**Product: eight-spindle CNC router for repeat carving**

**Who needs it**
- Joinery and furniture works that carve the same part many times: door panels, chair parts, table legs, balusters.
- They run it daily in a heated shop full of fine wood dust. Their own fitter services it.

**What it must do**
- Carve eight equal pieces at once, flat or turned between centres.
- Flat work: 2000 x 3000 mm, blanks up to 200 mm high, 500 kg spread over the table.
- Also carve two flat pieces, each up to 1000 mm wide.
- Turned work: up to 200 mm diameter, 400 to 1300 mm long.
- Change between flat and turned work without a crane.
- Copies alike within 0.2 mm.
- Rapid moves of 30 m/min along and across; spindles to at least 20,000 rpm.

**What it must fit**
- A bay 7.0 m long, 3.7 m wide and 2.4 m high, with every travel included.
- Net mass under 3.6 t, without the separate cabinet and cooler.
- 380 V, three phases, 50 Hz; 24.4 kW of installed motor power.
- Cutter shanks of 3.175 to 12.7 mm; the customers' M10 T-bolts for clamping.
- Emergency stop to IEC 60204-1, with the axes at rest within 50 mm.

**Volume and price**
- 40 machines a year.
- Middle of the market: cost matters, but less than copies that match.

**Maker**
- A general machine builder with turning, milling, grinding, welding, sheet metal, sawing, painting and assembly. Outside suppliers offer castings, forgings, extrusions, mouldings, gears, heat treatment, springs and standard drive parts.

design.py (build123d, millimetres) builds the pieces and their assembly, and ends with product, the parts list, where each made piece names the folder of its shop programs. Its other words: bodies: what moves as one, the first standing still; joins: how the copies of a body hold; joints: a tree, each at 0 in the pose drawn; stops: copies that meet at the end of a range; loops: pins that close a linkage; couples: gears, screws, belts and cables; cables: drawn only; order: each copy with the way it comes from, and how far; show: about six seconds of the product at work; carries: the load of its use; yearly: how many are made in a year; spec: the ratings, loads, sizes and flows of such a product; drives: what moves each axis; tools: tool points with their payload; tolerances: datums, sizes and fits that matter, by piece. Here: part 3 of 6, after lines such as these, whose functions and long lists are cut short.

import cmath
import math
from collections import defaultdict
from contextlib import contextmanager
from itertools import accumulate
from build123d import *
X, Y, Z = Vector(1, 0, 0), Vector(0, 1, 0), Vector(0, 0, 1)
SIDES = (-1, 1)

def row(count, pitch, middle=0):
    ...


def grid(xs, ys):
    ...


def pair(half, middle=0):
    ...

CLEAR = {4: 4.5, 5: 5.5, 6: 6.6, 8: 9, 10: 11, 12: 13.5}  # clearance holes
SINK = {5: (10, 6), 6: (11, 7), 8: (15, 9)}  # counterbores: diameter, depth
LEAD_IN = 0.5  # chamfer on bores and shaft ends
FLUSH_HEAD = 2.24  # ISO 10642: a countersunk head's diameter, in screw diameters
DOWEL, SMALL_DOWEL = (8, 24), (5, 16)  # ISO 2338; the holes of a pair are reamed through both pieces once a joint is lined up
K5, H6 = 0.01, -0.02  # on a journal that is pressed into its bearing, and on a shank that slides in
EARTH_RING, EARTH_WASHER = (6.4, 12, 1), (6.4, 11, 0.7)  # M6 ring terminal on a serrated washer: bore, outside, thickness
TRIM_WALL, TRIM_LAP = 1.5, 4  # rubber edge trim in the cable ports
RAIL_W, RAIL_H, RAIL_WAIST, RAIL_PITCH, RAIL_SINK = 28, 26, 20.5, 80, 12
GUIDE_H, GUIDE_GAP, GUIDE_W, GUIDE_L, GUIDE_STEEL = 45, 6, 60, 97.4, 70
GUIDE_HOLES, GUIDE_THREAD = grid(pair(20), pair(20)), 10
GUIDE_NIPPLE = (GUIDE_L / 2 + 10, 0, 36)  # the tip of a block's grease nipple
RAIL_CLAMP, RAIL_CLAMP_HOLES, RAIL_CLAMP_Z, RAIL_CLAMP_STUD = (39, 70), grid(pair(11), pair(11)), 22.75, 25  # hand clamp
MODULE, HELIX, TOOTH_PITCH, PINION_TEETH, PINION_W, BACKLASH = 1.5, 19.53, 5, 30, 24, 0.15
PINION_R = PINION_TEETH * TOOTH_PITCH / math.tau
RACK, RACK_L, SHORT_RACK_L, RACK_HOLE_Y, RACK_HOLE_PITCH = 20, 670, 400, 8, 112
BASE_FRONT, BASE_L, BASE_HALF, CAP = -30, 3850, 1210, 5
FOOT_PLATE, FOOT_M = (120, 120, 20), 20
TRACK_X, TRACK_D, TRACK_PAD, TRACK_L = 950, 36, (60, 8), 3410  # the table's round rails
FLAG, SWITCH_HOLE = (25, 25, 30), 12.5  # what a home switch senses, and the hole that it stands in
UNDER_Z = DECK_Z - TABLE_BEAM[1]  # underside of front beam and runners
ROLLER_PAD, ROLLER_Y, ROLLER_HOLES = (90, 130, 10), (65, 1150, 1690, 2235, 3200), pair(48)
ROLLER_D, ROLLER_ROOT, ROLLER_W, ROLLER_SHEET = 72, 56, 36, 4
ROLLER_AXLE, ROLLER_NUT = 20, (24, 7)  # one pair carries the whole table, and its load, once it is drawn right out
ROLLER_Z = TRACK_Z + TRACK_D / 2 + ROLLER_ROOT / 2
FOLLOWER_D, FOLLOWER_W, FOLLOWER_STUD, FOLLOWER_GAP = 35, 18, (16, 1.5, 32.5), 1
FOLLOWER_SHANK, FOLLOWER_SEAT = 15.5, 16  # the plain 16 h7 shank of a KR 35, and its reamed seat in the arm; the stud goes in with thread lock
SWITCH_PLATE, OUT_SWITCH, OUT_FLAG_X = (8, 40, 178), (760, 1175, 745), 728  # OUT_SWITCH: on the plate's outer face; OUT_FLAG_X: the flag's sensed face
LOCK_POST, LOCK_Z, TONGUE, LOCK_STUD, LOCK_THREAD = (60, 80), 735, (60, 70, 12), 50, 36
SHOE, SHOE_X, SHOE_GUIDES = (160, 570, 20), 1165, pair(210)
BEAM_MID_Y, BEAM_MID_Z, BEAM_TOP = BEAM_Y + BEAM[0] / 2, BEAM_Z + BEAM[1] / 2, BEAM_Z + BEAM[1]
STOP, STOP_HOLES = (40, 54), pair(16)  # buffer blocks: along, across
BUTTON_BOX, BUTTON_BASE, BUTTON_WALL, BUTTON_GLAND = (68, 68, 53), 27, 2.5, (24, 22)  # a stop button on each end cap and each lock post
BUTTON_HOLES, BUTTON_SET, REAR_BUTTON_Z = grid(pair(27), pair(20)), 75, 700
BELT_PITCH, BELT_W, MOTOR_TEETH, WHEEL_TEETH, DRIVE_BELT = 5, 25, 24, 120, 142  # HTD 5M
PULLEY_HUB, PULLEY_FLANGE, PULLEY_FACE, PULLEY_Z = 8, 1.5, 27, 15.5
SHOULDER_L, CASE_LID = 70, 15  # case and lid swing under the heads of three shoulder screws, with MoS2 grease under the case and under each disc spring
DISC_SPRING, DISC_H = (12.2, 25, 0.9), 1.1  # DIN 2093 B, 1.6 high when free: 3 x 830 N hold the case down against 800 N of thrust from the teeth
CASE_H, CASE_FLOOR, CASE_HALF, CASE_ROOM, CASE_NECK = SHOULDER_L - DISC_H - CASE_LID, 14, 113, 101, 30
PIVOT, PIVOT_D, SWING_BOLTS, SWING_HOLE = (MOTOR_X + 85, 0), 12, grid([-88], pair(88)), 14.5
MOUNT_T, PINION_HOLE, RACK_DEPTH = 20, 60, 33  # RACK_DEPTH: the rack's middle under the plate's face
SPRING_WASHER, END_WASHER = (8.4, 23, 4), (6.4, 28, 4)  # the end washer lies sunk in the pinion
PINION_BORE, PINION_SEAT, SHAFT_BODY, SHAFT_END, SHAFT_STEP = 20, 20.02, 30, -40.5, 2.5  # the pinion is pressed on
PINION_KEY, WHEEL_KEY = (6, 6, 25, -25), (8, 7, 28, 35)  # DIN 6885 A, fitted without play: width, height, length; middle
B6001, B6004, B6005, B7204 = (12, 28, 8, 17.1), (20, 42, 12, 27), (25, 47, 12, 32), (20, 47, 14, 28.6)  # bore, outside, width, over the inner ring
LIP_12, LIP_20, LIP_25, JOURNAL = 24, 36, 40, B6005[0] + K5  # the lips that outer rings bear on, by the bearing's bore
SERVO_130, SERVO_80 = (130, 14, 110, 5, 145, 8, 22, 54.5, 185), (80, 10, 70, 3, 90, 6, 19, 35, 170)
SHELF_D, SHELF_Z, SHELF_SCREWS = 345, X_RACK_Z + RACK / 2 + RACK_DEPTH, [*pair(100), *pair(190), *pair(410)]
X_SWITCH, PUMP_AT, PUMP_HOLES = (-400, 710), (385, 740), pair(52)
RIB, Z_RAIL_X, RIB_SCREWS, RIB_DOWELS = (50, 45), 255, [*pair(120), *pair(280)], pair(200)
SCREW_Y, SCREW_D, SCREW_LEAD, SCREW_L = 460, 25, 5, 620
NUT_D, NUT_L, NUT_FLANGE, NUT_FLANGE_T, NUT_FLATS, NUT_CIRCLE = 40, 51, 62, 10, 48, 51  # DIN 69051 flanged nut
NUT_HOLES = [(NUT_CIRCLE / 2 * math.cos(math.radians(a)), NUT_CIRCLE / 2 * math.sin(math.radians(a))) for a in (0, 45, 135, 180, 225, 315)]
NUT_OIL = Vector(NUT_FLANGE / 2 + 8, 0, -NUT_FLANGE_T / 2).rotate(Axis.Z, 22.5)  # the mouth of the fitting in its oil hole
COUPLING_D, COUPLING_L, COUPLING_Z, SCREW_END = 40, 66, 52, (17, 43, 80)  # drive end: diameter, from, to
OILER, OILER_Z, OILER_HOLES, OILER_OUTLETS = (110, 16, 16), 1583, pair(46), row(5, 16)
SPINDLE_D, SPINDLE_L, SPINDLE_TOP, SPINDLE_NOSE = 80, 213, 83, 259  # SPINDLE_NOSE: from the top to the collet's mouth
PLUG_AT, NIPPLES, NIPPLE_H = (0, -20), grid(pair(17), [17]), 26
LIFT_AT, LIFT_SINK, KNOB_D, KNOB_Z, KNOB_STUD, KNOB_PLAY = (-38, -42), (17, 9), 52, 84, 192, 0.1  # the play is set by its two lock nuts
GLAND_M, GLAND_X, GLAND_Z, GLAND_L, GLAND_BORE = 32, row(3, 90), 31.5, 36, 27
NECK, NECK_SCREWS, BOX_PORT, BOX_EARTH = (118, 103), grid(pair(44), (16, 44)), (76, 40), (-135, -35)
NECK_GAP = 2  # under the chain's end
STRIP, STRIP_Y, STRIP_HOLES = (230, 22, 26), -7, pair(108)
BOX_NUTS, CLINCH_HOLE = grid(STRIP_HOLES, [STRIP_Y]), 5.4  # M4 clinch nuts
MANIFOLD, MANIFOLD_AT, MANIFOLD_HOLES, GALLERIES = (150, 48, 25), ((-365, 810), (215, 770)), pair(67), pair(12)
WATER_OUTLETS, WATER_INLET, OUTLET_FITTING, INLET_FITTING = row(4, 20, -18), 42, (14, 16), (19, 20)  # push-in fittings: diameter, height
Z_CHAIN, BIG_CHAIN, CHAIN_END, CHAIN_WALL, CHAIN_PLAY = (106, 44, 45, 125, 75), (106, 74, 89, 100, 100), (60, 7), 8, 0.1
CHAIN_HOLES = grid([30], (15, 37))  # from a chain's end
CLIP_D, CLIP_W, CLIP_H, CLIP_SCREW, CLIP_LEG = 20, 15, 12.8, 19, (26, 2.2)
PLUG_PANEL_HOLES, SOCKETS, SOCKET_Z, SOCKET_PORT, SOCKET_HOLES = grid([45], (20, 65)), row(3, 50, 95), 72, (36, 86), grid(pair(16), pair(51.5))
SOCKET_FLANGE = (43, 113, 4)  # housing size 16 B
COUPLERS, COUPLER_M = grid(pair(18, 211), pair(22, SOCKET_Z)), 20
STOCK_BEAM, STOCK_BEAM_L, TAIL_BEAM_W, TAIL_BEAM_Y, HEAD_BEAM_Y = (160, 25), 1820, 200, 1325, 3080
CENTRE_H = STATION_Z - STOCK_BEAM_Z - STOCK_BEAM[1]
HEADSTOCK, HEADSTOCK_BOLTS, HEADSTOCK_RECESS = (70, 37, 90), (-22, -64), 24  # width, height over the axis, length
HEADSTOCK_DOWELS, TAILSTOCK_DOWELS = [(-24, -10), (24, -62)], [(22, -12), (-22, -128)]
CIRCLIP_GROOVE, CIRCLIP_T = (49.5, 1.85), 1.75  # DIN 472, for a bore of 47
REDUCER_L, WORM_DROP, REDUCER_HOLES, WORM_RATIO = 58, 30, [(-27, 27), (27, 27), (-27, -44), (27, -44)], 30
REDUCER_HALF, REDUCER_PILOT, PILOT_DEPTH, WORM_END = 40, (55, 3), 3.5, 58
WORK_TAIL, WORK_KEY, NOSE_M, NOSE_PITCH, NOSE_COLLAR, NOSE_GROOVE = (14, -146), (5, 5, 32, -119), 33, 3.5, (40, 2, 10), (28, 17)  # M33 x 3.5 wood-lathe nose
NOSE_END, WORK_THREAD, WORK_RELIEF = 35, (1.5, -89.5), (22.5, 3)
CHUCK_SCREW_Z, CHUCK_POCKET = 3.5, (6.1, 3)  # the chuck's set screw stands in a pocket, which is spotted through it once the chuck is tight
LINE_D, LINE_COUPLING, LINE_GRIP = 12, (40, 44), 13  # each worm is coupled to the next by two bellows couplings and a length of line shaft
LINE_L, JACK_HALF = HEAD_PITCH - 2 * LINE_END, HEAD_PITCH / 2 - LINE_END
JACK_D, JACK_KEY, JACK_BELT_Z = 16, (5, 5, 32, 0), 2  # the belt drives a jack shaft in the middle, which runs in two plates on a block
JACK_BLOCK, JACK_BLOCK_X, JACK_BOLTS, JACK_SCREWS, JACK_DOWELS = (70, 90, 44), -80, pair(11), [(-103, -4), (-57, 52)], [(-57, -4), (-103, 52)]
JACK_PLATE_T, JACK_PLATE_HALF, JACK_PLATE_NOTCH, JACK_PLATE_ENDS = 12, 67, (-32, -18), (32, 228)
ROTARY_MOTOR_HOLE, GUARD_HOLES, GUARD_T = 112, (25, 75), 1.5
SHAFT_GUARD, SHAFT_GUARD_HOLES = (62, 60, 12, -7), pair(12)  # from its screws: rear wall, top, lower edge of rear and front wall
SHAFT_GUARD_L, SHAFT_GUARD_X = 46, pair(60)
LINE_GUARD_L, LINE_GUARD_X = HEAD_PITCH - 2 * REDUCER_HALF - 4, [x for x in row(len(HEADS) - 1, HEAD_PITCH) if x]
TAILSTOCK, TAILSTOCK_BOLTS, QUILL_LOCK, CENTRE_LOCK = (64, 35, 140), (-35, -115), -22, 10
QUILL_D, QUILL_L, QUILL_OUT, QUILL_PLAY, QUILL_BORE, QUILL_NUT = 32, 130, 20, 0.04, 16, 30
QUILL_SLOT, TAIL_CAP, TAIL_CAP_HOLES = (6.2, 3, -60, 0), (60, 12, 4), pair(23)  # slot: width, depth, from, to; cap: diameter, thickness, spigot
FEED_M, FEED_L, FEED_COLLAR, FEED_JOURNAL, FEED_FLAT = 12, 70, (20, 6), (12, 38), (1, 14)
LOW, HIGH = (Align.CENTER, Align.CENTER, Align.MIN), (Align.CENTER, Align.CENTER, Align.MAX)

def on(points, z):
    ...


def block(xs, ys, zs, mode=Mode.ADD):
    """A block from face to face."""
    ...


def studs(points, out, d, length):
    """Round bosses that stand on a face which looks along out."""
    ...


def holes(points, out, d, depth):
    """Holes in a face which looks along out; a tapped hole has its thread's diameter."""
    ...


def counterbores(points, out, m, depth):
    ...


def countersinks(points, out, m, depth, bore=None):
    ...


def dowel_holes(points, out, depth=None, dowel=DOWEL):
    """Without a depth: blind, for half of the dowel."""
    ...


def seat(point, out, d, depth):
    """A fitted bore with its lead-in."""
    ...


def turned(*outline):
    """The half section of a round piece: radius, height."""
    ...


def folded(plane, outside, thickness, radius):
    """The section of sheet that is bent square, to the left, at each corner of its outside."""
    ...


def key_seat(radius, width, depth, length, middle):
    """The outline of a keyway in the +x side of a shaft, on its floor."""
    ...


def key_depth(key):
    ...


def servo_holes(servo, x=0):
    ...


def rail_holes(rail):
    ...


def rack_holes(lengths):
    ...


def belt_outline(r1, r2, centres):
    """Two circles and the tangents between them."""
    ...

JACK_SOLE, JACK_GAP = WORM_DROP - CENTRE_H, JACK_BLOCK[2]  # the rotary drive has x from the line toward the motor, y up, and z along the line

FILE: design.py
def make_jack_shaft():
    j, r, body, c = (B6001[0] + K5) / 2, JACK_D / 2, JACK_GAP / 2, LEAD_IN
    half = [(r, body - c), (r - c, body), (j, body), (j, JACK_HALF - c), (j - c, JACK_HALF), (0, JACK_HALF)]
    with BuildPart() as shaft:
        revolve(turned(*[(x, -z) for x, z in half[::-1]], *half))
        extrude(key_seat(r, JACK_KEY[0], key_depth(JACK_KEY), *JACK_KEY[2:]), amount=JACK_KEY[1], mode=Mode.SUBTRACT)
    return shaft.part


def make_line_shaft():
    with BuildPart() as shaft:
        Cylinder(LINE_D / 2, LINE_L)
    return shaft.part


def make_belt_guard():
    """Hangs from the motor plate's upper edge, over both pulleys, and 1 clear of the bearing plate."""
    half, near = JACK_PLATE_HALF, JACK_GAP / 2 + JACK_PLATE_T
    top, far, front = half + GUARD_T, -near - 1 - GUARD_T, JACK_BLOCK_X + JACK_BLOCK[0] / 2
    with BuildPart() as guard:
        extrude(folded(Plane.YZ.offset(front), [(-half, far), (top, far), (top, near)], GUARD_T, GUARD_T), amount=JACK_PLATE_ENDS[1] - front, dir=X)
        block((front, JACK_PLATE_ENDS[0] - 5), (-half, half - 20), (far, far + GUARD_T), Mode.SUBTRACT)
        holes([(x, top, near - JACK_PLATE_T / 2) for x in GUARD_HOLES], Y, CLEAR[4], GUARD_T)
    return guard.part


def shaft_guard(length):
    """Covers the couplings between two cases; y from the headstock beam's rear edge."""
    rear, top, rear_edge, front_edge = SHAFT_GUARD
    with BuildPart() as guard:
        extrude(folded(Plane.YZ, [(rear, rear_edge), (rear, top), (0, top), (0, front_edge)], GUARD_T, GUARD_T), amount=length / 2, both=True)
        holes([(x, 0, 0) for x in SHAFT_GUARD_HOLES], -Y, CLEAR[4], GUARD_T)
    return guard.part


def make_shaft_guard():
    return shaft_guard(SHAFT_GUARD_L)


def make_line_guard():
    return shaft_guard(LINE_GUARD_L)


WORK_SEAT = HEADSTOCK_RECESS - HEADSTOCK[2] - B6005[2]  # the far face of the rear bearing
CIRCLIP_FACES = ((0, 0, -B6005[2]), (0, 0, WORK_SEAT + B6005[2]))


def make_headstock():
    """One through bore takes both bearings, each against a circlip."""
    wide, high, long = HEADSTOCK
    with BuildPart() as body:
        block(pair(wide / 2), (-CENTRE_H, high), (-long, 0))
        for mouth, face, out in zip((0, PILOT_DEPTH - long), CIRCLIP_FACES, (Z, -Z)):
            seat((0, 0, mouth), out, B6005[1], long)
            holes([face], out, *CIRCLIP_GROOVE)
        seat((0, 0, -long), -Z, REDUCER_PILOT[0], PILOT_DEPTH)
        holes(on(REDUCER_HOLES, -long), -Z, 6, 16)
        holes([(0, -CENTRE_H, z) for z in HEADSTOCK_BOLTS], -Y, 10, 18)
        dowel_holes([(x, -CENTRE_H, z) for x, z in HEADSTOCK_DOWELS], -Y)
    return body.part


def make_work_shaft():
    (tail, end), (collar, step, face), (groove, start), c = WORK_TAIL, NOSE_COLLAR, NOSE_GROOVE, LEAD_IN
    r, nose, back = B6005[0] / 2, NOSE_M / 2, WORK_THREAD[1]
    relief, relief_end = WORK_RELIEF[0] / 2, WORK_SEAT + WORK_RELIEF[1] - 1
    with BuildPart() as shaft:
        revolve(turned((0, end), (tail / 2 - c, end), (tail / 2, end + c), (tail / 2, back), (r - 1, back), (r, back + 1),
                       (r, WORK_SEAT - 1), (relief, WORK_SEAT - 1), (relief, relief_end), (JOURNAL / 2, relief_end), (JOURNAL / 2, 0),
                       (B6005[3] / 2 - c, 0), (B6005[3] / 2 - c, step), (collar / 2, step), (collar / 2, face), (groove / 2, face), (groove / 2, start),
                       (nose, start), (nose, NOSE_END - 2), (nose - 2, NOSE_END), (0, NOSE_END)))
        extrude(key_seat(tail / 2, WORK_KEY[0], key_depth(WORK_KEY), *WORK_KEY[2:]), amount=WORK_KEY[1], mode=Mode.SUBTRACT)
        holes([(0, groove / 2, face + CHUCK_SCREW_Z)], Y, *CHUCK_POCKET)
    return shaft.part


def make_tailstock():
    wide, high, long = TAILSTOCK
    with BuildPart() as body:
        block(pair(wide / 2), (-CENTRE_H, high), (-long, 0))
        seat((0, 0, -long), -Z, QUILL_D, long)
        holes(on(grid(TAIL_CAP_HOLES, [0]), -long), -Z, 5, 12)
        holes([(0, -CENTRE_H, z) for z in TAILSTOCK_BOLTS], -Y, 10, 18)
        dowel_holes([(x, -CENTRE_H, z) for x, z in TAILSTOCK_DOWELS], -Y)
        holes([(wide / 2, 0, QUILL_LOCK)], X, 6, wide)  # lock lever on one side, key screw on the other
    return body.part


def make_quill():
    r, c, back = (QUILL_D - QUILL_PLAY) / 2, LEAD_IN, QUILL_OUT - QUILL_L
    wide, deep, start, end = QUILL_SLOT
    with BuildPart() as quill:
        revolve(turned((0, back), (r - c, back), (r, back + c), (r, QUILL_OUT - c), (r - c, QUILL_OUT), (0, QUILL_OUT)))
        holes([(0, 0, QUILL_OUT)], Z, QUILL_BORE, QUILL_L - QUILL_NUT)
        with Locations((0, 0, back + QUILL_NUT)):
            Cone(0, QUILL_BORE / 2, QUILL_BORE / 2 * math.tan(math.radians(20)), align=HIGH, mode=Mode.SUBTRACT)  # the drill's point
        holes([(0, 0, back)], -Z, FEED_M, QUILL_NUT)
        extrude(key_seat(QUILL_D / 2, wide, deep, end - start, (start + end) / 2), amount=2 * deep, mode=Mode.SUBTRACT)
        holes([(r, 0, CENTRE_LOCK)], X, 6, r)  # set screw for the live centre
    return quill.part


def make_feed_screw():
    """z from the collar's face that bears on the cap."""
    (collar, thick), (journal, long), (flat, flat_l), r, c = FEED_COLLAR, FEED_JOURNAL, FEED_FLAT, FEED_M / 2, LEAD_IN
    j, tip, relief = (journal - QUILL_PLAY) / 2, thick + FEED_L, r - 1.25
    with BuildPart() as screw:
        revolve(turned((0, -long), (j - c, -long), (j, c - long), (j, 0), (collar / 2, 0), (collar / 2, thick), (relief, thick), (relief, thick + 4),
                       (r, thick + 4), (r, tip - 1.25), (relief, tip), (0, tip)))
        block((journal / 2 - flat, journal), pair(journal), (-long, flat_l - long), Mode.SUBTRACT)
    return screw.part


def make_tail_cap():
    (d, thick, spigot), r, c = TAIL_CAP, (QUILL_D - QUILL_PLAY) / 2, LEAD_IN
    with BuildPart() as cap:
        revolve(turned((0, -thick), (d / 2 - 1, -thick), (d / 2, 1 - thick), (d / 2, 0), (r, 0), (r, spigot - c), (r - c, spigot), (0, spigot)))
        holes([(0, 0, spigot)], Z, FEED_JOURNAL[0], thick + spigot)
        counterbores(on(grid(TAIL_CAP_HOLES, [0]), -thick), -Z, 5, thick)
    return cap.part


# ---- Standard parts -----------------------------------------------------------------------------------------------------------
CAP_HEAD = {4: (7, 3), 5: (8.5, 4), 6: (10, 5), 8: (13, 6), 10: (16, 8)}  # ISO 4762: diameter, key
BUTTON_HEAD = {4: (7.6, 2.2, 2.5), 5: (9.5, 2.75, 3), 6: (10.5, 3.3, 4)}  # ISO 7380: diameter, height, key


def hexagon(flats, z):
    with BuildSketch(Plane.XY.offset(z)) as outline:
        RegularPolygon(flats / 2, 6, major_radius=False)
    return outline.sketch


def make_cap_screw(m, length):
    head, key = CAP_HEAD[m]
    with BuildPart() as screw:
        revolve(turned((0, -length), (m / 2 - 0.6, -length), (m / 2, 0.6 - length), (m / 2, 0), (head / 2, 0), (head / 2, 0.9 * m), (head / 2 - m / 10, m), (0, m)))
        extrude(hexagon(key, m), amount=-0.55 * m, mode=Mode.SUBTRACT)
    return screw.part


def make_button_screw(m, length):
    head, high, key = BUTTON_HEAD[m]
    with BuildPart() as screw:
        revolve(turned((0, -length), (m / 2 - 0.5, -length), (m / 2, 0.5 - length), (m / 2, 0), (head / 2, 0), (head / 2, 0.2 * high), (0.4 * head, 0.65 * high), (0.25 * head, high), (0, high)))
        extrude(hexagon(key, high), amount=-0.6 * high, mode=Mode.SUBTRACT)
    return screw.part


def make_flush_screw(m, length):
    head = FLUSH_HEAD * m / 2
    with BuildPart() as screw:
        revolve(turned((0, -length), (0.4 * m, -length), (m / 2, m / 10 - length), (m / 2, m / 2 - head), (head, 0), (0, 0)))
        extrude(hexagon(m - 2, 0), amount=-0.44 * m, mode=Mode.SUBTRACT)
    return screw.part


def make_set_screw(m, length):
    with BuildPart() as screw:
        revolve(turned((0, -length), (m / 2 - 0.6, -length), (m / 2, 0.6 - length), (m / 2, 0), (0, 0)))
        extrude(hexagon(m / 2, 0), amount=-m / 2, mode=Mode.SUBTRACT)
    return screw.part


def make_shoulder_screw():
    grip, r = SHOULDER_L, (PIVOT_D - 0.04) / 2
    with BuildPart() as screw:
        revolve(turned((0, -grip - 16), (5, -grip - 16), (5, -grip), (r, -grip), (r, 0), (9, 0), (9, 8), (8, 9), (0, 9)))
        extrude(hexagon(6, 9), amount=-5, mode=Mode.SUBTRACT)
    return screw.part


def make_nut(m, flats, height):
    with BuildPart() as nut:
        extrude(hexagon(flats, 0), amount=height)
        holes([(0, 0, height)], Z, m, height)
    return nut.part


LOCK_NUT_H = 9.2


def make_lock_nut():
    with BuildPart() as nut:
        extrude(hexagon(13, 0), amount=6.8)
        revolve(turned((0, 6.8), (6.1, 6.8), (6.1, 8.2), (5.2, LOCK_NUT_H), (0, LOCK_NUT_H)))
        holes([(0, 0, 0)], -Z, 8, LOCK_NUT_H)
    return nut.part


def make_clinch_nut():
    with BuildPart() as nut:
        revolve(turned((2, -0.9), (CLINCH_HOLE / 2, -0.9), (CLINCH_HOLE / 2, 0), (3.95, 0), (3.95, 2), (2, 2)))
    return nut.part


def make_circlip():
    r = CIRCLIP_GROOVE[0] / 2
    with BuildPart() as ring:
        with BuildSketch():
            Circle(r)
            with Locations((0, -0.9)):
                Circle(r - 3.5, mode=Mode.SUBTRACT)
            with PolarLocations(r - 3.4, 2, -106, 64):
                Circle(3)
                Circle(1.25, mode=Mode.SUBTRACT)
            with Locations((0, -r)):
                Rectangle(7.3, r, mode=Mode.SUBTRACT)
        extrude(amount=CIRCLIP_T)
    return ring.part


def make_disc_spring():
    """As it lies pressed."""
    (bore, outside, thick), seat_w = DISC_SPRING, 1
    with BuildPart() as spring:
        revolve(turned((bore / 2, DISC_H - thick), (outside / 2 - seat_w, 0), (outside / 2, 0), (outside / 2, thick), (bore / 2 + seat_w, DISC_H), (bore / 2, DISC_H)))
    return spring.part


def make_end_washer():
    bore, outside, thick = END_WASHER
    with BuildPart() as washer:
        Cylinder(outside / 2, thick, align=LOW)
        countersinks([(0, 0, thick)], Z, 6, thick, bore)
    return washer.part


def make_ring(bore, outside, height):
    """A washer, or one ring of a bearing."""
    with BuildPart() as ring:
        Cylinder(outside / 2, height, align=LOW)
        Hole(bore / 2)
    return ring.part


def make_inner_ring(bearing):
    return make_ring(bearing[0], bearing[3], bearing[2])


def make_outer_ring(bearing):
    return make_ring(bearing[3] + 0.6, bearing[1], bearing[2])


def make_shaft_nut(m, outside, height):
    """Self-locking, with a nylon ring; its narrow face bears on the inner ring only."""
    with BuildPart() as nut:
        revolve(turned((m / 2, 0), (m / 2 + 3, 0), (outside / 2, 1.5), (outside / 2, height), (m / 2, height)))
        with PolarLocations(outside / 2, 4):
            Box(4, 4, 3 * height, mode=Mode.SUBTRACT)
    return nut.part


def make_dowel(dowel):
    r, long, c = dowel[0] / 2, dowel[1], dowel[0] / 10
    with BuildPart() as pin:
        revolve(turned((0, 0), (r - c, 0), (r, c), (r, long - c), (r - c, long), (0, long)))
    return pin.part


def make_key(key):
    """Its floor lies on x = 0, its length along z."""
    with BuildPart() as part:
        extrude(key_seat(0, key[0], 0, key[2], 0), amount=key[1])
    return part.part


def hub_bore(d, key, z0, z1):
    holes([(0, 0, z1)], Z, d, z1 - z0)
    block((0, d / 2 + key[1] - key_depth(key) + 0.3), pair(key[0] / 2), (z0, z1), Mode.SUBTRACT)


# ---- Guides, gears, belts and motors as sold ----------------------------------------------------------------------------------
def rail_section(play):
    w, n, h = RAIL_W / 2 + play, RAIL_WAIST / 2 + play, RAIL_H
    half = [(w, -play), (w, 0.45 * h), (n, 0.58 * h), (n, 0.68 * h), (w, 0.8 * h), (w, 0.95 * h + play), (w - 0.05 * h, h + play)]
    with BuildSketch(Plane.YZ) as section:
        Polygon(*half, *[(-y, z) for y, z in half[::-1]], align=None)
    return section.sketch


def make_rail(rail):
    with BuildPart() as part:
        extrude(rail_section(0), amount=rail[0] / 2, both=True)
        holes([(x, 0, RAIL_H) for x in rail_holes(rail)], Z, CLEAR[8], RAIL_H)
        holes([(x, 0, RAIL_H) for x in rail_holes(rail)], Z, 14, RAIL_SINK)
    return part.part


def make_guide_block():
    with BuildPart() as guide:
        block(pair(GUIDE_STEEL / 2), pair(GUIDE_W / 2), (GUIDE_GAP, GUIDE_H))
        chamfer(guide.edges().filter_by(Axis.X).group_by(Axis.Z)[-1], 1)
        block(pair(GUIDE_L / 2), pair(GUIDE_W / 2 - 1), (GUIDE_GAP, GUIDE_H - 2))  # return caps and seals
        extrude(rail_section(0.15), amount=GUIDE_L, both=True, mode=Mode.SUBTRACT)
        studs([GUIDE_NIPPLE], -X, 7, GUIDE_NIPPLE[0] - GUIDE_L / 2)
        holes(on(GUIDE_HOLES, GUIDE_H), Z, 8, GUIDE_THREAD)
    return guide.part


def make_rail_clamp():
    """As high as a block; its lever's spindle enters from +y."""
    long, wide = RAIL_CLAMP
    with BuildPart() as clamp:
        block(pair(long / 2), pair(wide / 2), (GUIDE_GAP, GUIDE_H))
        extrude(rail_section(0.15), amount=long, both=True, mode=Mode.SUBTRACT)
        holes(on(RAIL_CLAMP_HOLES, GUIDE_H), Z, 6, GUIDE_THREAD)
        holes([(0, wide / 2, RAIL_CLAMP_Z)], Y, 8, wide / 2)
    return clamp.part


PRESSURE = math.atan(math.tan(math.radians(20)) / math.cos(math.radians(HELIX)))  # in the plane of the pinion


def make_rack(length):
    """Teeth toward +y, its seat at z = -RACK / 2; the ends slant with the teeth, so that lengths butt."""
    shift, teeth = RACK / 2 * math.tan(math.radians(HELIX)), round(length / TOOTH_PITCH)
    flank = [(TOOTH_PITCH / 4 - BACKLASH / 2 - up * math.tan(PRESSURE), RACK - MODULE + up) for up in (-1.25 * MODULE, MODULE)]
    tooth = flank + [(-u, y) for u, y in flank[::-1]]
    edge = [(x + u, y) for x in row(teeth, TOOTH_PITCH)[::-1] for u, y in tooth]
    with BuildPart() as rack:
        with BuildSketch(Plane((-shift, 0, -RACK / 2))):
            Polygon((-length / 2, 0), (length / 2, 0), (length / 2, flank[0][1]), *edge, (-length / 2, flank[0][1]), align=None)
        extrude(amount=2 * math.hypot(shift, RACK / 2), dir=(shift, 0, RACK / 2))
        counterbores([(x, RACK_HOLE_Y, RACK / 2) for x in rack_holes([(0, length)])], Z, 6, RACK)
    return rack.part


def make_pinion():
    base, twist = PINION_R * math.cos(PRESSURE), PINION_W * math.tan(math.radians(HELIX)) / PINION_R

    def half_tooth(r):
        roll = math.acos(min(base / r, 1))
        return (TOOTH_PITCH / 4 - BACKLASH / 2) / PINION_R + math.tan(PRESSURE) - PRESSURE - math.tan(roll) + roll

    flank = [(r, half_tooth(r)) for r in (PINION_R - 1.25 * MODULE, PINION_R - MODULE / 2, PINION_R + MODULE / 5, PINION_R + MODULE)]
    tooth = [(r, -a) for r, a in flank] + flank[::-1]
    middles = [math.tau * (k / PINION_TEETH + 0.25) - twist / 2 for k in range(PINION_TEETH)]
    low = -RACK_DEPTH - PINION_W / 2
    rim = Face(Wire.make_polygon([(r * math.cos(m + a), r * math.sin(m + a), low) for m in middles for r, a in tooth]))
    with BuildPart() as pinion:
        add(Solid.extrude_linear_with_rotation(rim, (0, 0, low), (0, 0, PINION_W), math.degrees(twist)))
        revolve(turned((0, -RACK_DEPTH), (18, -RACK_DEPTH), (18, -3), (B6005[3] / 2, -3), (B6005[3] / 2, CASE_FLOOR - B6005[2]), (0, CASE_FLOOR - B6005[2])))
        hub_bore(PINION_BORE, PINION_KEY, low, CASE_FLOOR)
        holes([(0, 0, low)], -Z, END_WASHER[1] + 0.5, END_WASHER[2])
    return pinion.part


def pitch_radius(teeth):
    return teeth * BELT_PITCH / math.tau


def make_pulley(teeth, bore, hub, key):
    """One flange, at the hub: the two pulleys of a belt face each other, so that it slides on."""
    r, face = pitch_radius(teeth) - 0.6, PULLEY_HUB + PULLEY_FLANGE
    groove = [(-1.9, 0), (-1.3, 2.2), (1.3, 2.2), (1.9, 0)]
    rim = [((r - deep) * math.cos(a := math.tau * k / teeth + u / r), (r - deep) * math.sin(a)) for k in range(teeth) for u, deep in groove]
    with BuildPart() as pulley:
        Cylinder(hub / 2, PULLEY_HUB, align=LOW)
        studs([(0, 0, PULLEY_HUB)], Z, 2 * r + 6, PULLEY_FLANGE)
        with BuildSketch(Plane.XY.offset(face)):
            Polygon(*rim, align=None)
        extrude(amount=PULLEY_FACE)
        hub_bore(bore, key, 0, face + PULLEY_FACE)
        holes([(0, hub / 2, PULLEY_HUB / 2)], Y, 6, hub / 2)
    return pulley.part


def make_belt(large, teeth, centres):
    """The large pulley turns about the origin, the motor's about x = centres."""
    r1, r2 = pitch_radius(large), pitch_radius(MOTOR_TEETH)
    lean = math.asin((r1 - r2) / centres)
    wrap, run = r1 * (math.pi / 2 + lean), centres * math.cos(lean)

    def point(s, inside):
        """s along the upper half of the pitch line, from the far side of the large pulley."""
        if s < wrap:
            return -(r1 - inside) * math.cos(s / r1), (r1 - inside) * math.sin(s / r1)
        if s < wrap + run:
            return (r1 - inside) * math.sin(lean) + (s - wrap) * math.cos(lean), (r1 - inside) * math.cos(lean) - (s - wrap) * math.sin(lean)
        angle = math.pi / 2 - lean - (s - wrap - run) / r2
        return centres + (r2 - inside) * math.cos(angle), (r2 - inside) * math.sin(angle)

    tooth, half = [(-1.7, 0.55), (-1, 2.5), (1, 2.5), (1.7, 0.55)], teeth * BELT_PITCH / 2
    upper = [point(s, inside) for k in range(teeth // 2 + 1) for u, inside in tooth if 0 < (s := k * BELT_PITCH + u) < half]
    with BuildPart() as belt:
        extrude(belt_outline(r1 + 1.2, r2 + 1.2, centres), amount=BELT_W / 2, both=True)
        with BuildSketch():
            Polygon(*upper, *[(x, -y) for x, y in upper[::-1]], align=None)
        extrude(amount=BELT_W, both=True, mode=Mode.SUBTRACT)
    return belt.part


MOTOR_KEY = (6, 6, 36, -33)


def servo_plugs(servo):
    """Where the power and the encoder cable end, on the +x side."""
    return [Vector(servo[0] / 2 + 26, 0, servo[8] - back) for back in (62, 20)]


def make_servo(servo):
    """Flange face on z = 0; stator, then brake or end shield, then the encoder's cap."""
    side, flange, spigot, spigot_h, _, screw, shaft, _, length = servo
    with BuildPart() as case:
        with BuildSketch():
            RectangleRounded(side, side, side / 16)
        extrude(amount=flange)
        with BuildSketch() as section:
            Rectangle(side - 2, side - 2)
            with Locations(*grid(pair(side / 2), pair(side / 2))):
                Circle(side / 4.3, mode=Mode.SUBTRACT)
        extrude(amount=length - 40)
        Cylinder(0.4 * side, length, align=LOW)
        chamfer(case.edges().sort_by(Axis.Z)[-1], 4)
        studs([(0, 0, 0)], -Z, spigot, spigot_h)
        for plug, d in zip(servo_plugs(servo), (26, 20)):
            studs([plug], -X, d, 26 + side / 8)
        holes(on(servo_holes(servo), 0), -Z, CLEAR[screw], flange)
        holes([(0, 0, -spigot_h)], -Z, shaft + 0.2, length - 10)
        holes([(0, 0, 25)], -Z, side / 2 + 1, length - 95)
    return case.part


def make_servo_rotor(servo):
    side, shaft, out, length = servo[0], *servo[6:]
    with BuildPart() as rotor:
        revolve(turned((0, -out), (shaft / 2 - 1, -out), (shaft / 2, 1 - out), (shaft / 2, 25.1), (side / 4, 25.1), (side / 4, length - 70.1),
                       (shaft / 2, length - 70.1), (shaft / 2, length - 18), (0, length - 18)))
        if servo == SERVO_130:
            extrude(key_seat(shaft / 2, MOTOR_KEY[0], key_depth(MOTOR_KEY), *MOTOR_KEY[2:]), amount=MOTOR_KEY[1])
    return rotor.part


def make_ball_screw():
    r, j, foot, (end, start, top) = SCREW_D / 2, B7204[0] / 2, (B6004[0] + K5) / 2, SCREW_END
    track = [(r - deep, z + u) for z in row(SCREW_L // SCREW_LEAD - 2, SCREW_LEAD, -SCREW_L / 2) for u, deep in ((-1.5, 0), (0, 1.3), (1.5, 0))]
    with BuildPart() as screw:
        revolve(turned((0, -SCREW_L - 16), (foot - 1, -SCREW_L - 16), (foot, -SCREW_L - 15), (foot, -SCREW_L), (r, -SCREW_L), *track, (r, 0), (j, 0),
                       (j, start), (end / 2, start), (end / 2, top - 1), (end / 2 - 1, top), (0, top)))
    return screw.part

def make_ball_nut():
    with BuildPart() as nut:
        Cylinder(NUT_FLANGE / 2, NUT_FLANGE_T, align=HIGH)
        Box(NUT_FLANGE, NUT_FLATS, NUT_FLANGE_T, align=HIGH, mode=Mode.INTERSECT)
        holes(on(NUT_HOLES, 0), Z, CLEAR[6], NUT_FLANGE_T)
        Cylinder(NUT_D / 2, NUT_L - NUT_FLANGE_T, align=LOW)
        studs([NUT_OIL], (-NUT_OIL.X, -NUT_OIL.Y, 0), 7, 10)
        Hole(SCREW_D / 2 + 0.2)
    return nut.part


def make_coupling():
    r = COUPLING_D / 2
    jaws = [point for z in (24, COUPLING_L - 26) for point in ((r, z), (r - 1, z), (r - 1, z + 2), (r, z + 2))]
    with BuildPart() as coupling:
        revolve(turned((0, 0), (r, 0), *jaws, (r, COUPLING_L), (0, COUPLING_L)))
        holes([(0, 0, 0)], -Z, SCREW_END[0], COUPLING_L / 2)
        holes([(0, 0, COUPLING_L)], Z, SERVO_80[6], COUPLING_L / 2)
    return coupling.part


def make_buffer(d, length, m, stud):
    with BuildPart() as buffer:
        Cylinder(d / 2, length, align=LOW)
        fillet(buffer.edges().sort_by(Axis.Z)[-1], d / 5)
        Cylinder(m / 2, stud, align=HIGH)
    return buffer.part


def make_levelling_foot():
    with BuildPart() as foot:
        revolve(turned((0, 0), (60, 0), (60, 10), (22, 24), (FOOT_M / 2, 24), (FOOT_M / 2, 110), (0, 110)))
        extrude(hexagon(24, 24), amount=12)
    return foot.part


ROLLER_H = UNDER_Z - ROLLER_PAD[2] - ROLLER_Z


def make_roller_fork():
    """The axle lies along x."""
    inside = ROLLER_W / 2 + 1
    with BuildPart() as fork:
        with BuildSketch(Plane.YZ):
            Polygon((-36, ROLLER_H), (-16, -14), (16, -14), (36, ROLLER_H), align=None)
        extrude(amount=inside + ROLLER_SHEET, both=True)
        block(pair(inside), pair(40), (-20, ROLLER_H), Mode.SUBTRACT)
        block(pair(inside + ROLLER_SHEET), pair(60), (ROLLER_H - ROLLER_SHEET, ROLLER_H))
        studs([(-inside - ROLLER_SHEET, 0, 0)], X, ROLLER_AXLE, 2 * (inside + ROLLER_SHEET))
        for side in SIDES:
            extrude(Plane((side * (inside + ROLLER_SHEET), 0, 0), z_dir=X * side) * hexagon(ROLLER_NUT[0], 0), amount=ROLLER_NUT[1])
        holes([(0, y, ROLLER_H) for y in ROLLER_HOLES], Z, CLEAR[8], ROLLER_SHEET)
    return fork.part


def make_roller():
    groove, bore = TRACK_D / 2 + 0.3, ROLLER_AXLE / 2 + 0.05
    with BuildPart() as roller:
        with BuildSketch():
            with Locations((0, (ROLLER_D / 2 + bore) / 2)):
                Rectangle(ROLLER_W, ROLLER_D / 2 - bore)
            with Locations((0, ROLLER_ROOT / 2 + groove)):
                Circle(groove, mode=Mode.SUBTRACT)
        revolve(axis=Axis.X)
    return roller.part


def make_follower_stud():
    """Its shoulder lies on z = 0."""
    m, _, long = FOLLOWER_STUD
    shank = (m + H6) / 2
    with BuildPart() as stud:
        revolve(turned((0, -long), (m / 2 - 1, -long), (m / 2, 1 - long), (m / 2, -FOLLOWER_SHANK), (shank, -FOLLOWER_SHANK), (shank, 0),
                       (13, 0), (13, FOLLOWER_W + 1.5), (0, FOLLOWER_W + 1.5)))
        extrude(hexagon(8, FOLLOWER_W + 1.5), amount=-6, mode=Mode.SUBTRACT)
    return stud.part


def make_star_knob():
    with BuildPart() as knob:
        with BuildSketch(Plane.XY.offset(20)):
            Circle(31.5)
            with PolarLocations(36, 7):
                Circle(10, mode=Mode.SUBTRACT)
        extrude(amount=20)
        Cylinder(13, 20, align=LOW)
        Cylinder(6, LOCK_STUD, align=HIGH)
    return knob.part


def make_lever(m, stud, length):
    """A clamping lever: it presses with z = 0 and points along x."""
    hub, high = 2.7 * m, 4 * m
    with BuildPart() as lever:
        for x, z, wide in ((0, 0.7 * high, 0.62), (length / 2, high, 0.55), (length, 1.25 * high, 0.68)):
            with BuildSketch(Plane((x, 0, z), x_dir=Y, z_dir=X)):
                Ellipse(wide * hub / 2, 0.22 * hub)
        loft()
        revolve(turned((0, -stud), (m / 2 - 0.6, -stud), (m / 2, 0.6 - stud), (m / 2, 0), (m, 0), (m, m), (hub / 2, m), (0.44 * hub, high - 1), (0.38 * hub, high),
                       (0.24 * hub, high), (0.24 * hub, high - 2), (0, high - 2)))
    return lever.part


# ---- Spindle and its fittings as sold -----------------------------------------------------------------------------------------
SPINDLE_CAP, SPINDLE_SHAFT, COLLET_NUT = ((66, 11), (54, 9)), 24, (28, 19)  # nose rings: diameter, height
ER20 = (21, 31.5, 8)  # DIN 6499 collet: diameter, length, half angle
SPINDLE_TIP = 6 - SPINDLE_NOSE  # the end of the shaft


def make_spindle():
    """Jacket, water ways, stator and bearing housings; its top lies on z = 0."""
    r, ((d1, h1), (d2, h2)), bore = SPINDLE_D / 2, SPINDLE_CAP, 12.6
    end = -SPINDLE_L - h1 - h2
    with BuildPart() as case:
        revolve(turned((0, 0), (r - 1.5, 0), (r, -1.5), (r, 1 - SPINDLE_L), (r - 1, -SPINDLE_L), (d1 / 2, -SPINDLE_L), (d1 / 2, -SPINDLE_L - h1), (d2 / 2, -SPINDLE_L - h1),
                       (d2 / 2, end + 3), (d2 / 2 - 4, end), (bore, end), (bore, -160), (19.5, -160), (19.5, -55), (7.6, -55), (7.6, -20), (0, -20)))
        studs(on([PLUG_AT], 0), Z, 16, 12)
        for x, y in NIPPLES:
            extrude(Pos(x, y) * hexagon(12, 0), amount=NIPPLE_H - 8)
        studs(on(NIPPLES, 0), Z, 10, NIPPLE_H)
    return case.part


def collet_cone(depth):
    return (ER20[0] - 1) / 2 - depth * math.tan(math.radians(ER20[2]))


def make_spindle_shaft():
    end = -SPINDLE_L - sum(h for _, h in SPINDLE_CAP)
    with BuildPart() as shaft:
        revolve(turned((0, -24), (7.5, -24), (7.5, -55.1), (19, -55.1), (19, -159.9), (12.5, -159.9), (12.5, end - 4), (SPINDLE_SHAFT / 2, end - 4), (SPINDLE_SHAFT / 2, SPINDLE_TIP),
                       (collet_cone(0), SPINDLE_TIP), (collet_cone(27), SPINDLE_TIP + 27), (0, SPINDLE_TIP + 27)))
    return shaft.part


def make_collet():
    with BuildPart() as collet:
        revolve(turned((3, -6), (7.5, -6), (collet_cone(0), -2), (collet_cone(0), 0), (collet_cone(ER20[1] - 6), ER20[1] - 6), (3, ER20[1] - 6)))
        with PolarLocations(0, 3, angular_range=180):
            Box(ER20[0] + 1, 0.4, 36, mode=Mode.SUBTRACT)
    return collet.part


def make_collet_nut():
    d, long = COLLET_NUT
    with BuildPart() as nut:
        revolve(turned((7.5, -6), (d / 2 - 1.5, -6), (d / 2, -4.5), (d / 2, long - 6), (SPINDLE_SHAFT / 2, long - 6), (SPINDLE_SHAFT / 2, -2), (collet_cone(0), -2)))
    return nut.part


PLUG_H = 48


def make_spindle_plug():
    with BuildPart() as plug:
        revolve(turned((8, 0), (9.5, 0), (9.5, 12), (8, 13), (8, 32), (6, 38), (6, PLUG_H), (0, PLUG_H), (0, 8), (8, 8)))
        block(pair(9), pair(4), (PLUG_H - 8, PLUG_H - 2))
    return plug.part


def make_lift_knob():
    with BuildPart() as knob:
        revolve(turned((0, -KNOB_STUD), (4, -KNOB_STUD), (4, 0), (8, 0), (10, 17), (KNOB_D / 2 - 2, 17), (KNOB_D / 2, 19), (KNOB_D / 2, 26), (KNOB_D / 2 - 2, 28), (0, 28)))
    return knob.part


# ---- Rotary parts as sold ------------------------------------------------------------------------------------------
WORM_HALF, REDUCER_CAP, CHUCK_HUB = 37, (26, 2.5), (50, 14)


def make_reducer():
    """Size 030; the wheel turns about z, the worm about x beneath it. A slip clutch lies between the wheel's rim and its hub."""
    with BuildPart() as case:
        with BuildSketch():
            with Locations((0, -7)):
                RectangleRounded(2 * REDUCER_HALF, 92, 8)
        extrude(amount=-REDUCER_L)
        studs([(0, 0, 0)], Z, REDUCER_PILOT[0] + H6, REDUCER_PILOT[1])
        holes([(0, 0, REDUCER_PILOT[1])], Z, 42, REDUCER_PILOT[1])
        holes([(0, 0, 0)], Z, 25.2, REDUCER_L)
        holes([(0, 0, 8 - REDUCER_L / 2)], Z, 42, 16)
        holes([(REDUCER_HALF, -WORM_DROP, -REDUCER_L / 2)], X, 19.2, 2 * REDUCER_HALF)
        for side in SIDES:  # the worm's bearings
            holes([(side * WORM_HALF, -WORM_DROP, -REDUCER_L / 2)], X * side, 30.2, 6)
            holes([(side * REDUCER_HALF, -WORM_DROP, -REDUCER_L / 2)], X * side, REDUCER_CAP[0], 6)
        holes(on(REDUCER_HOLES, 0), Z, CLEAR[6], REDUCER_L)
    return case.part


def make_worm_wheel():
    with BuildPart() as wheel:
        Cylinder(12.5, REDUCER_L, align=HIGH)
        studs([(0, 0, 7.9 - REDUCER_L / 2)], -Z, 40.4, 15.8)
        hub_bore(WORK_TAIL[0], WORK_KEY, -REDUCER_L, 0)
    return wheel.part


def make_worm(ends):
    """ends: how far its shaft reaches each way."""
    with BuildPart() as worm:
        Cylinder(9.5, 2 * WORM_HALF)
        for side, end in zip(SIDES, ends):
            studs([(0, 0, side * (WORM_HALF - 0.1))], Z * -side, 30, 5.8)
            studs([(0, 0, 0)], Z * side, LINE_D, end)
    return worm.part


def make_reducer_cap():
    with BuildPart() as cap:
        Cylinder(REDUCER_CAP[0] / 2, REDUCER_CAP[1], align=HIGH)
    return cap.part


def make_line_coupling():
    r, half = LINE_COUPLING[0] / 2, LINE_COUPLING[1] / 2
    waist = [point for z in row(4, 4) for point in ((r - 5, z - 1.5), (r - 1, z), (r - 5, z + 1.5))]
    with BuildPart() as coupling:
        revolve(turned((0, -half), (r, -half), (r, LINE_GRIP - half), *waist, (r, half - LINE_GRIP), (r, half), (0, half)))
        Hole(LINE_D / 2)
        Cylinder(r - 7, 2 * (half - LINE_GRIP), mode=Mode.SUBTRACT)
    return coupling.part


def make_chuck():
    (hub, neck), face = CHUCK_HUB, CHUCK_HUB[1] + 44
    with BuildPart() as chuck:
        revolve(turned((NOSE_M / 2, 0), (hub / 2, 0), (hub / 2, neck), (39, neck), (40, neck + 1), (40, face - 1), (39, face), (8, face), (8, 28), (NOSE_M / 2, 28)))
        with PolarLocations(0, 4):
            for reach, high in ((38, 5), (28, 10), (18, 15)):
                block((6, reach), pair(6), (face - 1, face + high))
        holes([(0, hub / 2, CHUCK_SCREW_Z)], Y, 6, hub / 2)
        block((34, 40), pair(4), pair(4, face - 22), Mode.SUBTRACT)  # for the chuck key
    return chuck.part


def make_live_centre():
    r = (QUILL_BORE + H6) / 2
    with BuildPart() as centre:
        revolve(turned((0, -35), (r - 1, -35), (r, -34), (r, 0), (17, 0), (17, 26), (14, 29), (0, 29)))
    return centre.part


def make_centre_point():
    with BuildPart() as point:
        revolve(turned((0, 29), (8, 29), (8, 36), (0, 50)))
    return point.part


HANDWHEEL_HUB, HANDWHEEL_SET = (26, 22), 12


def make_handwheel():
    hub, long = HANDWHEEL_HUB
    with BuildPart() as wheel:
        with BuildSketch(Plane.XZ):
            with Locations((33, long)):
                RectangleRounded(14, 12, 4)
        revolve()
        with Locations((0, 0, long)):
            with PolarLocations(18, 3, 90):
                Box(24, 9, 3.6)
        Cylinder(hub / 2, long + 4, align=LOW)
        studs([(0, -33, long)], Z, 5, 10)
        studs([(0, -33, long + 7)], Z, 12, 35)
        Hole(FEED_JOURNAL[0] / 2)
        holes([(hub / 2, 0, HANDWHEEL_SET)], X, 6, hub / 2)
    return wheel.part


# ---- Electrics and services as sold -------------------------------------------------------------------------------------------
def chain_threads(chain, pin):
    """The mouths of the tapped holes in the floor of an end piece."""
    spots = [(z - NECK_GAP, x) for x, z in NECK_SCREWS] if chain == Z_CHAIN else [(s, side * across) for s, across in CHAIN_HOLES for side in SIDES]
    return [Vector((chain[1] / 2 + CHAIN_END[0] - s) * (-1 if pin else 1), -chain[1] / 2 - 1, across) for s, across in spots]


def make_chain_piece(chain, eye=True, pin=True):
    """A link bends toward +y: its side plates have an eye at the back and a pin ahead. An end piece has a floor in place of one of them."""
    wide, high, pitch, _, radius = chain
    r, half, lap, (plate, thick) = high / 2, wide / 2, CHAIN_WALL / 2, CHAIN_END
    stop = r * math.tan(math.asin(pitch / 2 / radius)) + 1.5
    start, end = (0, pitch) if eye and pin else (0, r + plate) if eye else (-r - plate, 0)
    with BuildPart() as part:
        with BuildSketch(Plane.XY.offset(half)):
            Polygon((start, -r), (end, -r), (end, 0), (end - pin * stop, r), (start + eye * stop, r), (start, 0), align=None)
        extrude(amount=-CHAIN_WALL)
        if eye:
            studs([(start, 0, half)], -Z, high - 1, lap)
            holes([(start, 0, half - lap + CHAIN_PLAY)], Z, high + 0.5, CHAIN_WALL)
            holes([(start, 0, half)], Z, high / 3 + 2 * CHAIN_PLAY, CHAIN_WALL)
        if pin:
            studs([(end, 0, half - lap)], -Z, high - 1, lap)
            holes([(end, 0, half)], Z, high + 0.5, lap)
            studs([(end, 0, half - lap)], Z, high / 3, lap + 1)
        mirror(about=Plane.XY)
        if eye and pin:
            with Locations(*grid([pitch / 2], pair(r - 3.5))):
                Box(pitch / 2.8, 5, wide - 2 * CHAIN_WALL)
        else:
            block((r + 1, end) if eye else (start, -r - 1), (-r - 1, thick - r), pair(half))
            holes(chain_threads(chain, pin), -Y, 6, thick + 2)
    return part.part


def make_conduit_gland():
    with BuildPart() as gland:
        revolve(turned((GLAND_BORE / 2, -9), (GLAND_M / 2, -9), (GLAND_M / 2, 0), (19, 0), (19, 5), (17, 6), (17, GLAND_L - 8), (18, GLAND_L - 8), (18, GLAND_L), (GLAND_BORE / 2, GLAND_L)))
    return gland.part


def make_terminal_strip():
    with BuildPart() as strip:
        block(pair(STRIP[0] / 2), pair(STRIP[1] / 2), (0, 4))
        Box(STRIP[0] - 26, *STRIP[1:], align=LOW)
        holes(on(grid(STRIP_HOLES, [0]), 4), Z, CLEAR[4], 4)
    return strip.part


def make_manifold():
    """A supply and a return gallery, each with its push-in fittings."""
    with BuildPart() as manifold:
        Box(*MANIFOLD, align=LOW)
        studs(on(grid(WATER_OUTLETS, GALLERIES), MANIFOLD[2]), Z, *OUTLET_FITTING)
        studs(on(grid([WATER_INLET], GALLERIES), MANIFOLD[2]), Z, *INLET_FITTING)
        holes(on(grid(MANIFOLD_HOLES, [0]), MANIFOLD[2]), Z, CLEAR[6], MANIFOLD[2])
    return manifold.part


def make_cable_clip():
    """The cables run along y."""
    with BuildPart() as clip:
        with BuildSketch(Plane.XZ):
            Rectangle(*CLIP_LEG, align=(Align.MIN, Align.MIN))
            with Locations((0, CLIP_H)):
                Circle(CLIP_H)
                Circle(CLIP_D / 2, mode=Mode.SUBTRACT)
        extrude(amount=CLIP_W / 2, both=True)
        holes([(CLIP_SCREW, 0, CLIP_LEG[1])], Z, 6.4, CLIP_LEG[1])
    return clip.part


def make_oil_distributor():
    with BuildPart() as oiler:
        Box(*OILER, align=LOW)
        for x in OILER_OUTLETS:
            extrude(Plane((x, OILER[1] / 2, OILER[2] / 2), z_dir=Y) * hexagon(10, 0), amount=16)
        studs([(x, 0, OILER[2] / 2) for x in OILER_OUTLETS], Y, 7, 33)
        holes(on(grid(OILER_HOLES, [0]), OILER[2]), Z, CLEAR[6], OILER[2])
    return oiler.part


def make_oil_pump():
    with BuildPart() as pump:
        block(pair(25), pair(62), (0, 6))
        with BuildSketch():
            RectangleRounded(80, 80, 12)
        extrude(amount=110)
        revolve(turned((0, 110), (20, 110), (20, 122), (5, 122), (5, 140), (16, 142), (16, 152), (0, 154)))
        holes(on(grid([0], PUMP_HOLES), 6), Z, CLEAR[6], 6)
    return pump.part


SWITCH_L, STEEL_GAP = 70, 2.5  # the gap is set by the switch's two nuts; it senses steel to 4
Y_SWITCH_TIP = SHOE_X + SHOE[0] / 2 + MOUNT_T - BASE_HALF - FLAG[1] - STEEL_GAP  # how far it reaches from the outer face of its plate
X_SWITCH_TIP = SHELF_Z - BEAM_TOP - FLAG[1] - STEEL_GAP
Z_SWITCH_TIP = RIB[0] + 8
CHUCK_SCREW_FLOOR = NOSE_GROOVE[0] / 2 - CHUCK_POCKET[1]
A_SWITCH_TIP = STOCK_BEAM[1] + CENTRE_H - (CHUCK_SCREW_FLOOR + 20 + 6) - STEEL_GAP  # it senses the head of an M6 x 20 in the last chuck
OUT_SWITCH_TIP = OUT_SWITCH[0] - OUT_FLAG_X - STEEL_GAP


def make_home_switch():
    """It senses at z = 0."""
    with BuildPart() as switch:
        revolve(turned((0, 0), (5, 0), (6, 1), (6, SWITCH_L - 8), (4, SWITCH_L - 6), (4, SWITCH_L), (0, SWITCH_L)))
    return switch.part


def station_shell(start, height):
    """One half of the stop button's box, with its closed face at start."""
    with BuildSketch(Plane.XY.offset(start)) as outline:
        RectangleRounded(BUTTON_BOX[0], BUTTON_BOX[1], 5)
    with BuildSketch(Plane.XY.offset(start + math.copysign(BUTTON_WALL, height))) as room:
        RectangleRounded(BUTTON_BOX[0] - 2 * BUTTON_WALL, BUTTON_BOX[1] - 2 * BUTTON_WALL, 3.75)
    with BuildPart() as shell:
        extrude(outline.sketch, amount=height)
        extrude(room.sketch, amount=height, mode=Mode.SUBTRACT)
    return shell.part


def make_stop_station():
    """The base of the box, with a gland toward +x."""
    with BuildPart() as station:
        add(station_shell(0, BUTTON_BASE))
        holes(on(BUTTON_HOLES, 0), -Z, CLEAR[4], BUTTON_WALL)
        studs([(BUTTON_BOX[0] / 2, 0, BUTTON_BASE / 2)], X, *BUTTON_GLAND)
    return station.part


def make_stop_station_lid():
    return station_shell(BUTTON_BOX[2], BUTTON_BASE - BUTTON_BOX[2])


def make_stop_button():
    with BuildPart() as button:
        revolve(turned((0, 0), (14.75, 0), (14.75, 11), (9, 11), (9, 20), (20, 20), (20, 30), (17, 36), (11, 39), (0, 39)))
    return button.part


EARTH_WIRE = Vector(26.5, 0, 2.8)  # where the wire leaves a ring terminal


def make_ring_terminal():
    with BuildPart() as terminal:
        add(make_ring(*EARTH_RING))
        block((EARTH_RING[1] / 2 - 1, 14), pair(2.4), (0, EARTH_RING[2]))
        studs([EARTH_WIRE], -X, 6.7, 13.5)
    return terminal.part


def make_edge_trim(port, sheet):
    """A rubber channel round the edge of a port in sheet that lies on z = 0."""
    with BuildPart() as trim:
        block(pair(port[0] / 2 + TRIM_LAP), pair(port[1] / 2 + TRIM_LAP), (-TRIM_WALL, 0))
        block(pair(port[0] / 2), pair(port[1] / 2), (0, sheet))
        block(pair(port[0] / 2 + TRIM_LAP), pair(port[1] / 2 + TRIM_LAP), (sheet, sheet + TRIM_WALL))
        block(pair(port[0] / 2 - TRIM_WALL), pair(port[1] / 2 - TRIM_WALL), (-TRIM_WALL, sheet + TRIM_WALL), Mode.SUBTRACT)
    return trim.part


def make_socket():
    with BuildPart() as socket:
        Box(*SOCKET_FLANGE, align=LOW)
        block(pair(SOCKET_PORT[0] / 2 - 0.5), pair(SOCKET_PORT[1] / 2 - 0.5), (-20, 28))
        block(pair(SOCKET_PORT[0] / 2 - 3), pair(SOCKET_PORT[1] / 2 - 3), (12, 28), Mode.SUBTRACT)
        holes(on(SOCKET_HOLES, 0), -Z, CLEAR[4], SOCKET_FLANGE[2])
    return socket.part


def make_water_coupler():
    with BuildPart() as coupler:
        revolve(turned((4, -25), (6, -25), (6, -12), (COUPLER_M / 2, -12), (COUPLER_M / 2, 0), (13, 0), (13, 8), (11, 9), (11, 30), (4, 30)))
    return coupler.part


# ---- Where each copy goes, in the order of assembly ---------------------------------------------------------------------------
places, bodies, joins, order = defaultdict(list), defaultdict(list), [], []
benches = [order]
WORLD = Location()


def at(origin, x=X, z=Z):
    return Plane(origin, x_dir=x, z_dir=z).location


def facing(x, y, z):
    """For what looks at the front: y up, z toward the viewer."""
    return at((x, y, z), X, -Y)


def way(frame, direction):
    return (frame * Pos(direction)).position - frame.position


def copy_of(piece, body, spot):
    places[piece].append(spot)
    bodies[body].append(name := f"{piece}-{len(places[piece])}")
    return name


def step(names, come, travel):
    """come: the side that they come from, a list of moves outward from their place, or a word for what is laid in place."""
    how = {} if come is None else {"in_place": come} if isinstance(come, str) else {"path": come} if isinstance(come, list) else {"from": come, "travel": travel}
    benches[-1].append({"put": list(names), **how})
    return names


def put(piece, body, spots, come=Z, travel=150):
    """Copies of one piece in one step; body is one name, or one for each copy."""
    owners = [body] * len(spots) if isinstance(body, str) else body
    return step([copy_of(piece, owner, spot) for owner, spot in zip(owners, spots)], come, travel)


def unit(parts, come=Z, travel=150):
    """The parts of a bought unit go in together: piece, body, place."""
    return step([copy_of(*part) for part in parts], come, travel)


def screws(size, body, frames, points, out=Z, then=None):
    """Screws whose heads bear at points on a face that looks along out, in one frame or several that are turned alike; then: where they come from before."""
    frames = frames if isinstance(frames, list) else [frames]
    spots, travel = [frame * Plane(p, z_dir=out).location for frame in frames for p in points], int(size.rpartition("x")[2]) + 1
    return put(size, body, spots, [way(frames[0], out) * (travel + 10), then] if then else way(frames[0], out), travel)


def join(how, these, those):
    """Each of these to one copy, or to the copy at its place in a list."""
    joins.extend([a, b, how] for a, b in zip(these, those * len(these) if len(those) == 1 else those))
    return these


def dowels(body, frame, points, out, into, dowel=DOWEL):
    """Half on each side of a joint at points; they are driven in from out."""
    spots = [frame * Plane(p, z_dir=out).location * Pos(0, 0, -dowel[1] / 2) for p in points]
    join("press", put("Dowel {}x{}".format(*dowel), body, spots, way(frame, out), 40), into)


def weld(piece, body, spots, to, come=Z):
    """MIG fillet welds."""
    return join("weld", put(piece, body, spots, come), to)


@contextmanager
def built_aside(name, come, travel=300):
    benches.append([])
    yield
    order.append({"group": name, "steps": benches.pop()})
    step(["@" + name], come, travel)


def bearing(size, fixed, turning, spot, come):
    return unit([(f"Bearing {size} outer ring", fixed, spot), (f"Bearing {size} inner ring", turning, spot)], come, 40)


def guide(rail, size, fixed, moving, frame, blocks, turns=(180, 0)):
    """A profile rail; its blocks slide on from the end, and turns says which way their nipples look."""
    put(rail, fixed, [frame], way(frame, Z), 60)
    screws("Screw M8x25", fixed, frame, [(x, 0, RAIL_H - RAIL_SINK) for x in rail_holes(size)])
    put("Guide block", moving, [frame * Pos(x, 0, 0) * Rot(0, 0, turn) for x, turn in zip(blocks, turns)], way(frame, -X), size[0] / 2 + max(blocks) + GUIDE_L)


def racks(body, frame, lengths):
    come = way(frame, Z + X * math.tan(math.radians(HELIX))).normalized()
    names = [put("Rack" if length == RACK_L else "Short rack", body, [frame * Pos(x, 0, 0)], come, 40)[0] for x, length in lengths]
    screws("Screw M6x20", body, frame, [(x, RACK_HOLE_Y, RACK / 2 - SINK[6][1]) for x in rack_holes(lengths)])
    return names


def buffer_stop(piece, heights, body, spot):
    """A block whose buffer looks along x."""
    centre, top, screw = heights
    with built_aside(f"{piece} {len(places[piece]) + 1}", Z, 100):
        put(piece, body, [spot], None)
        buffer = put("Buffer", body, [spot * at((STOP[0] / 2, 0, centre), Y, X)], way(spot, X), 25)
    screws(f"Screw M8x{screw}", body, spot, [(0, y, top - SINK[8][1]) for y in STOP_HOLES])
    return buffer[0]
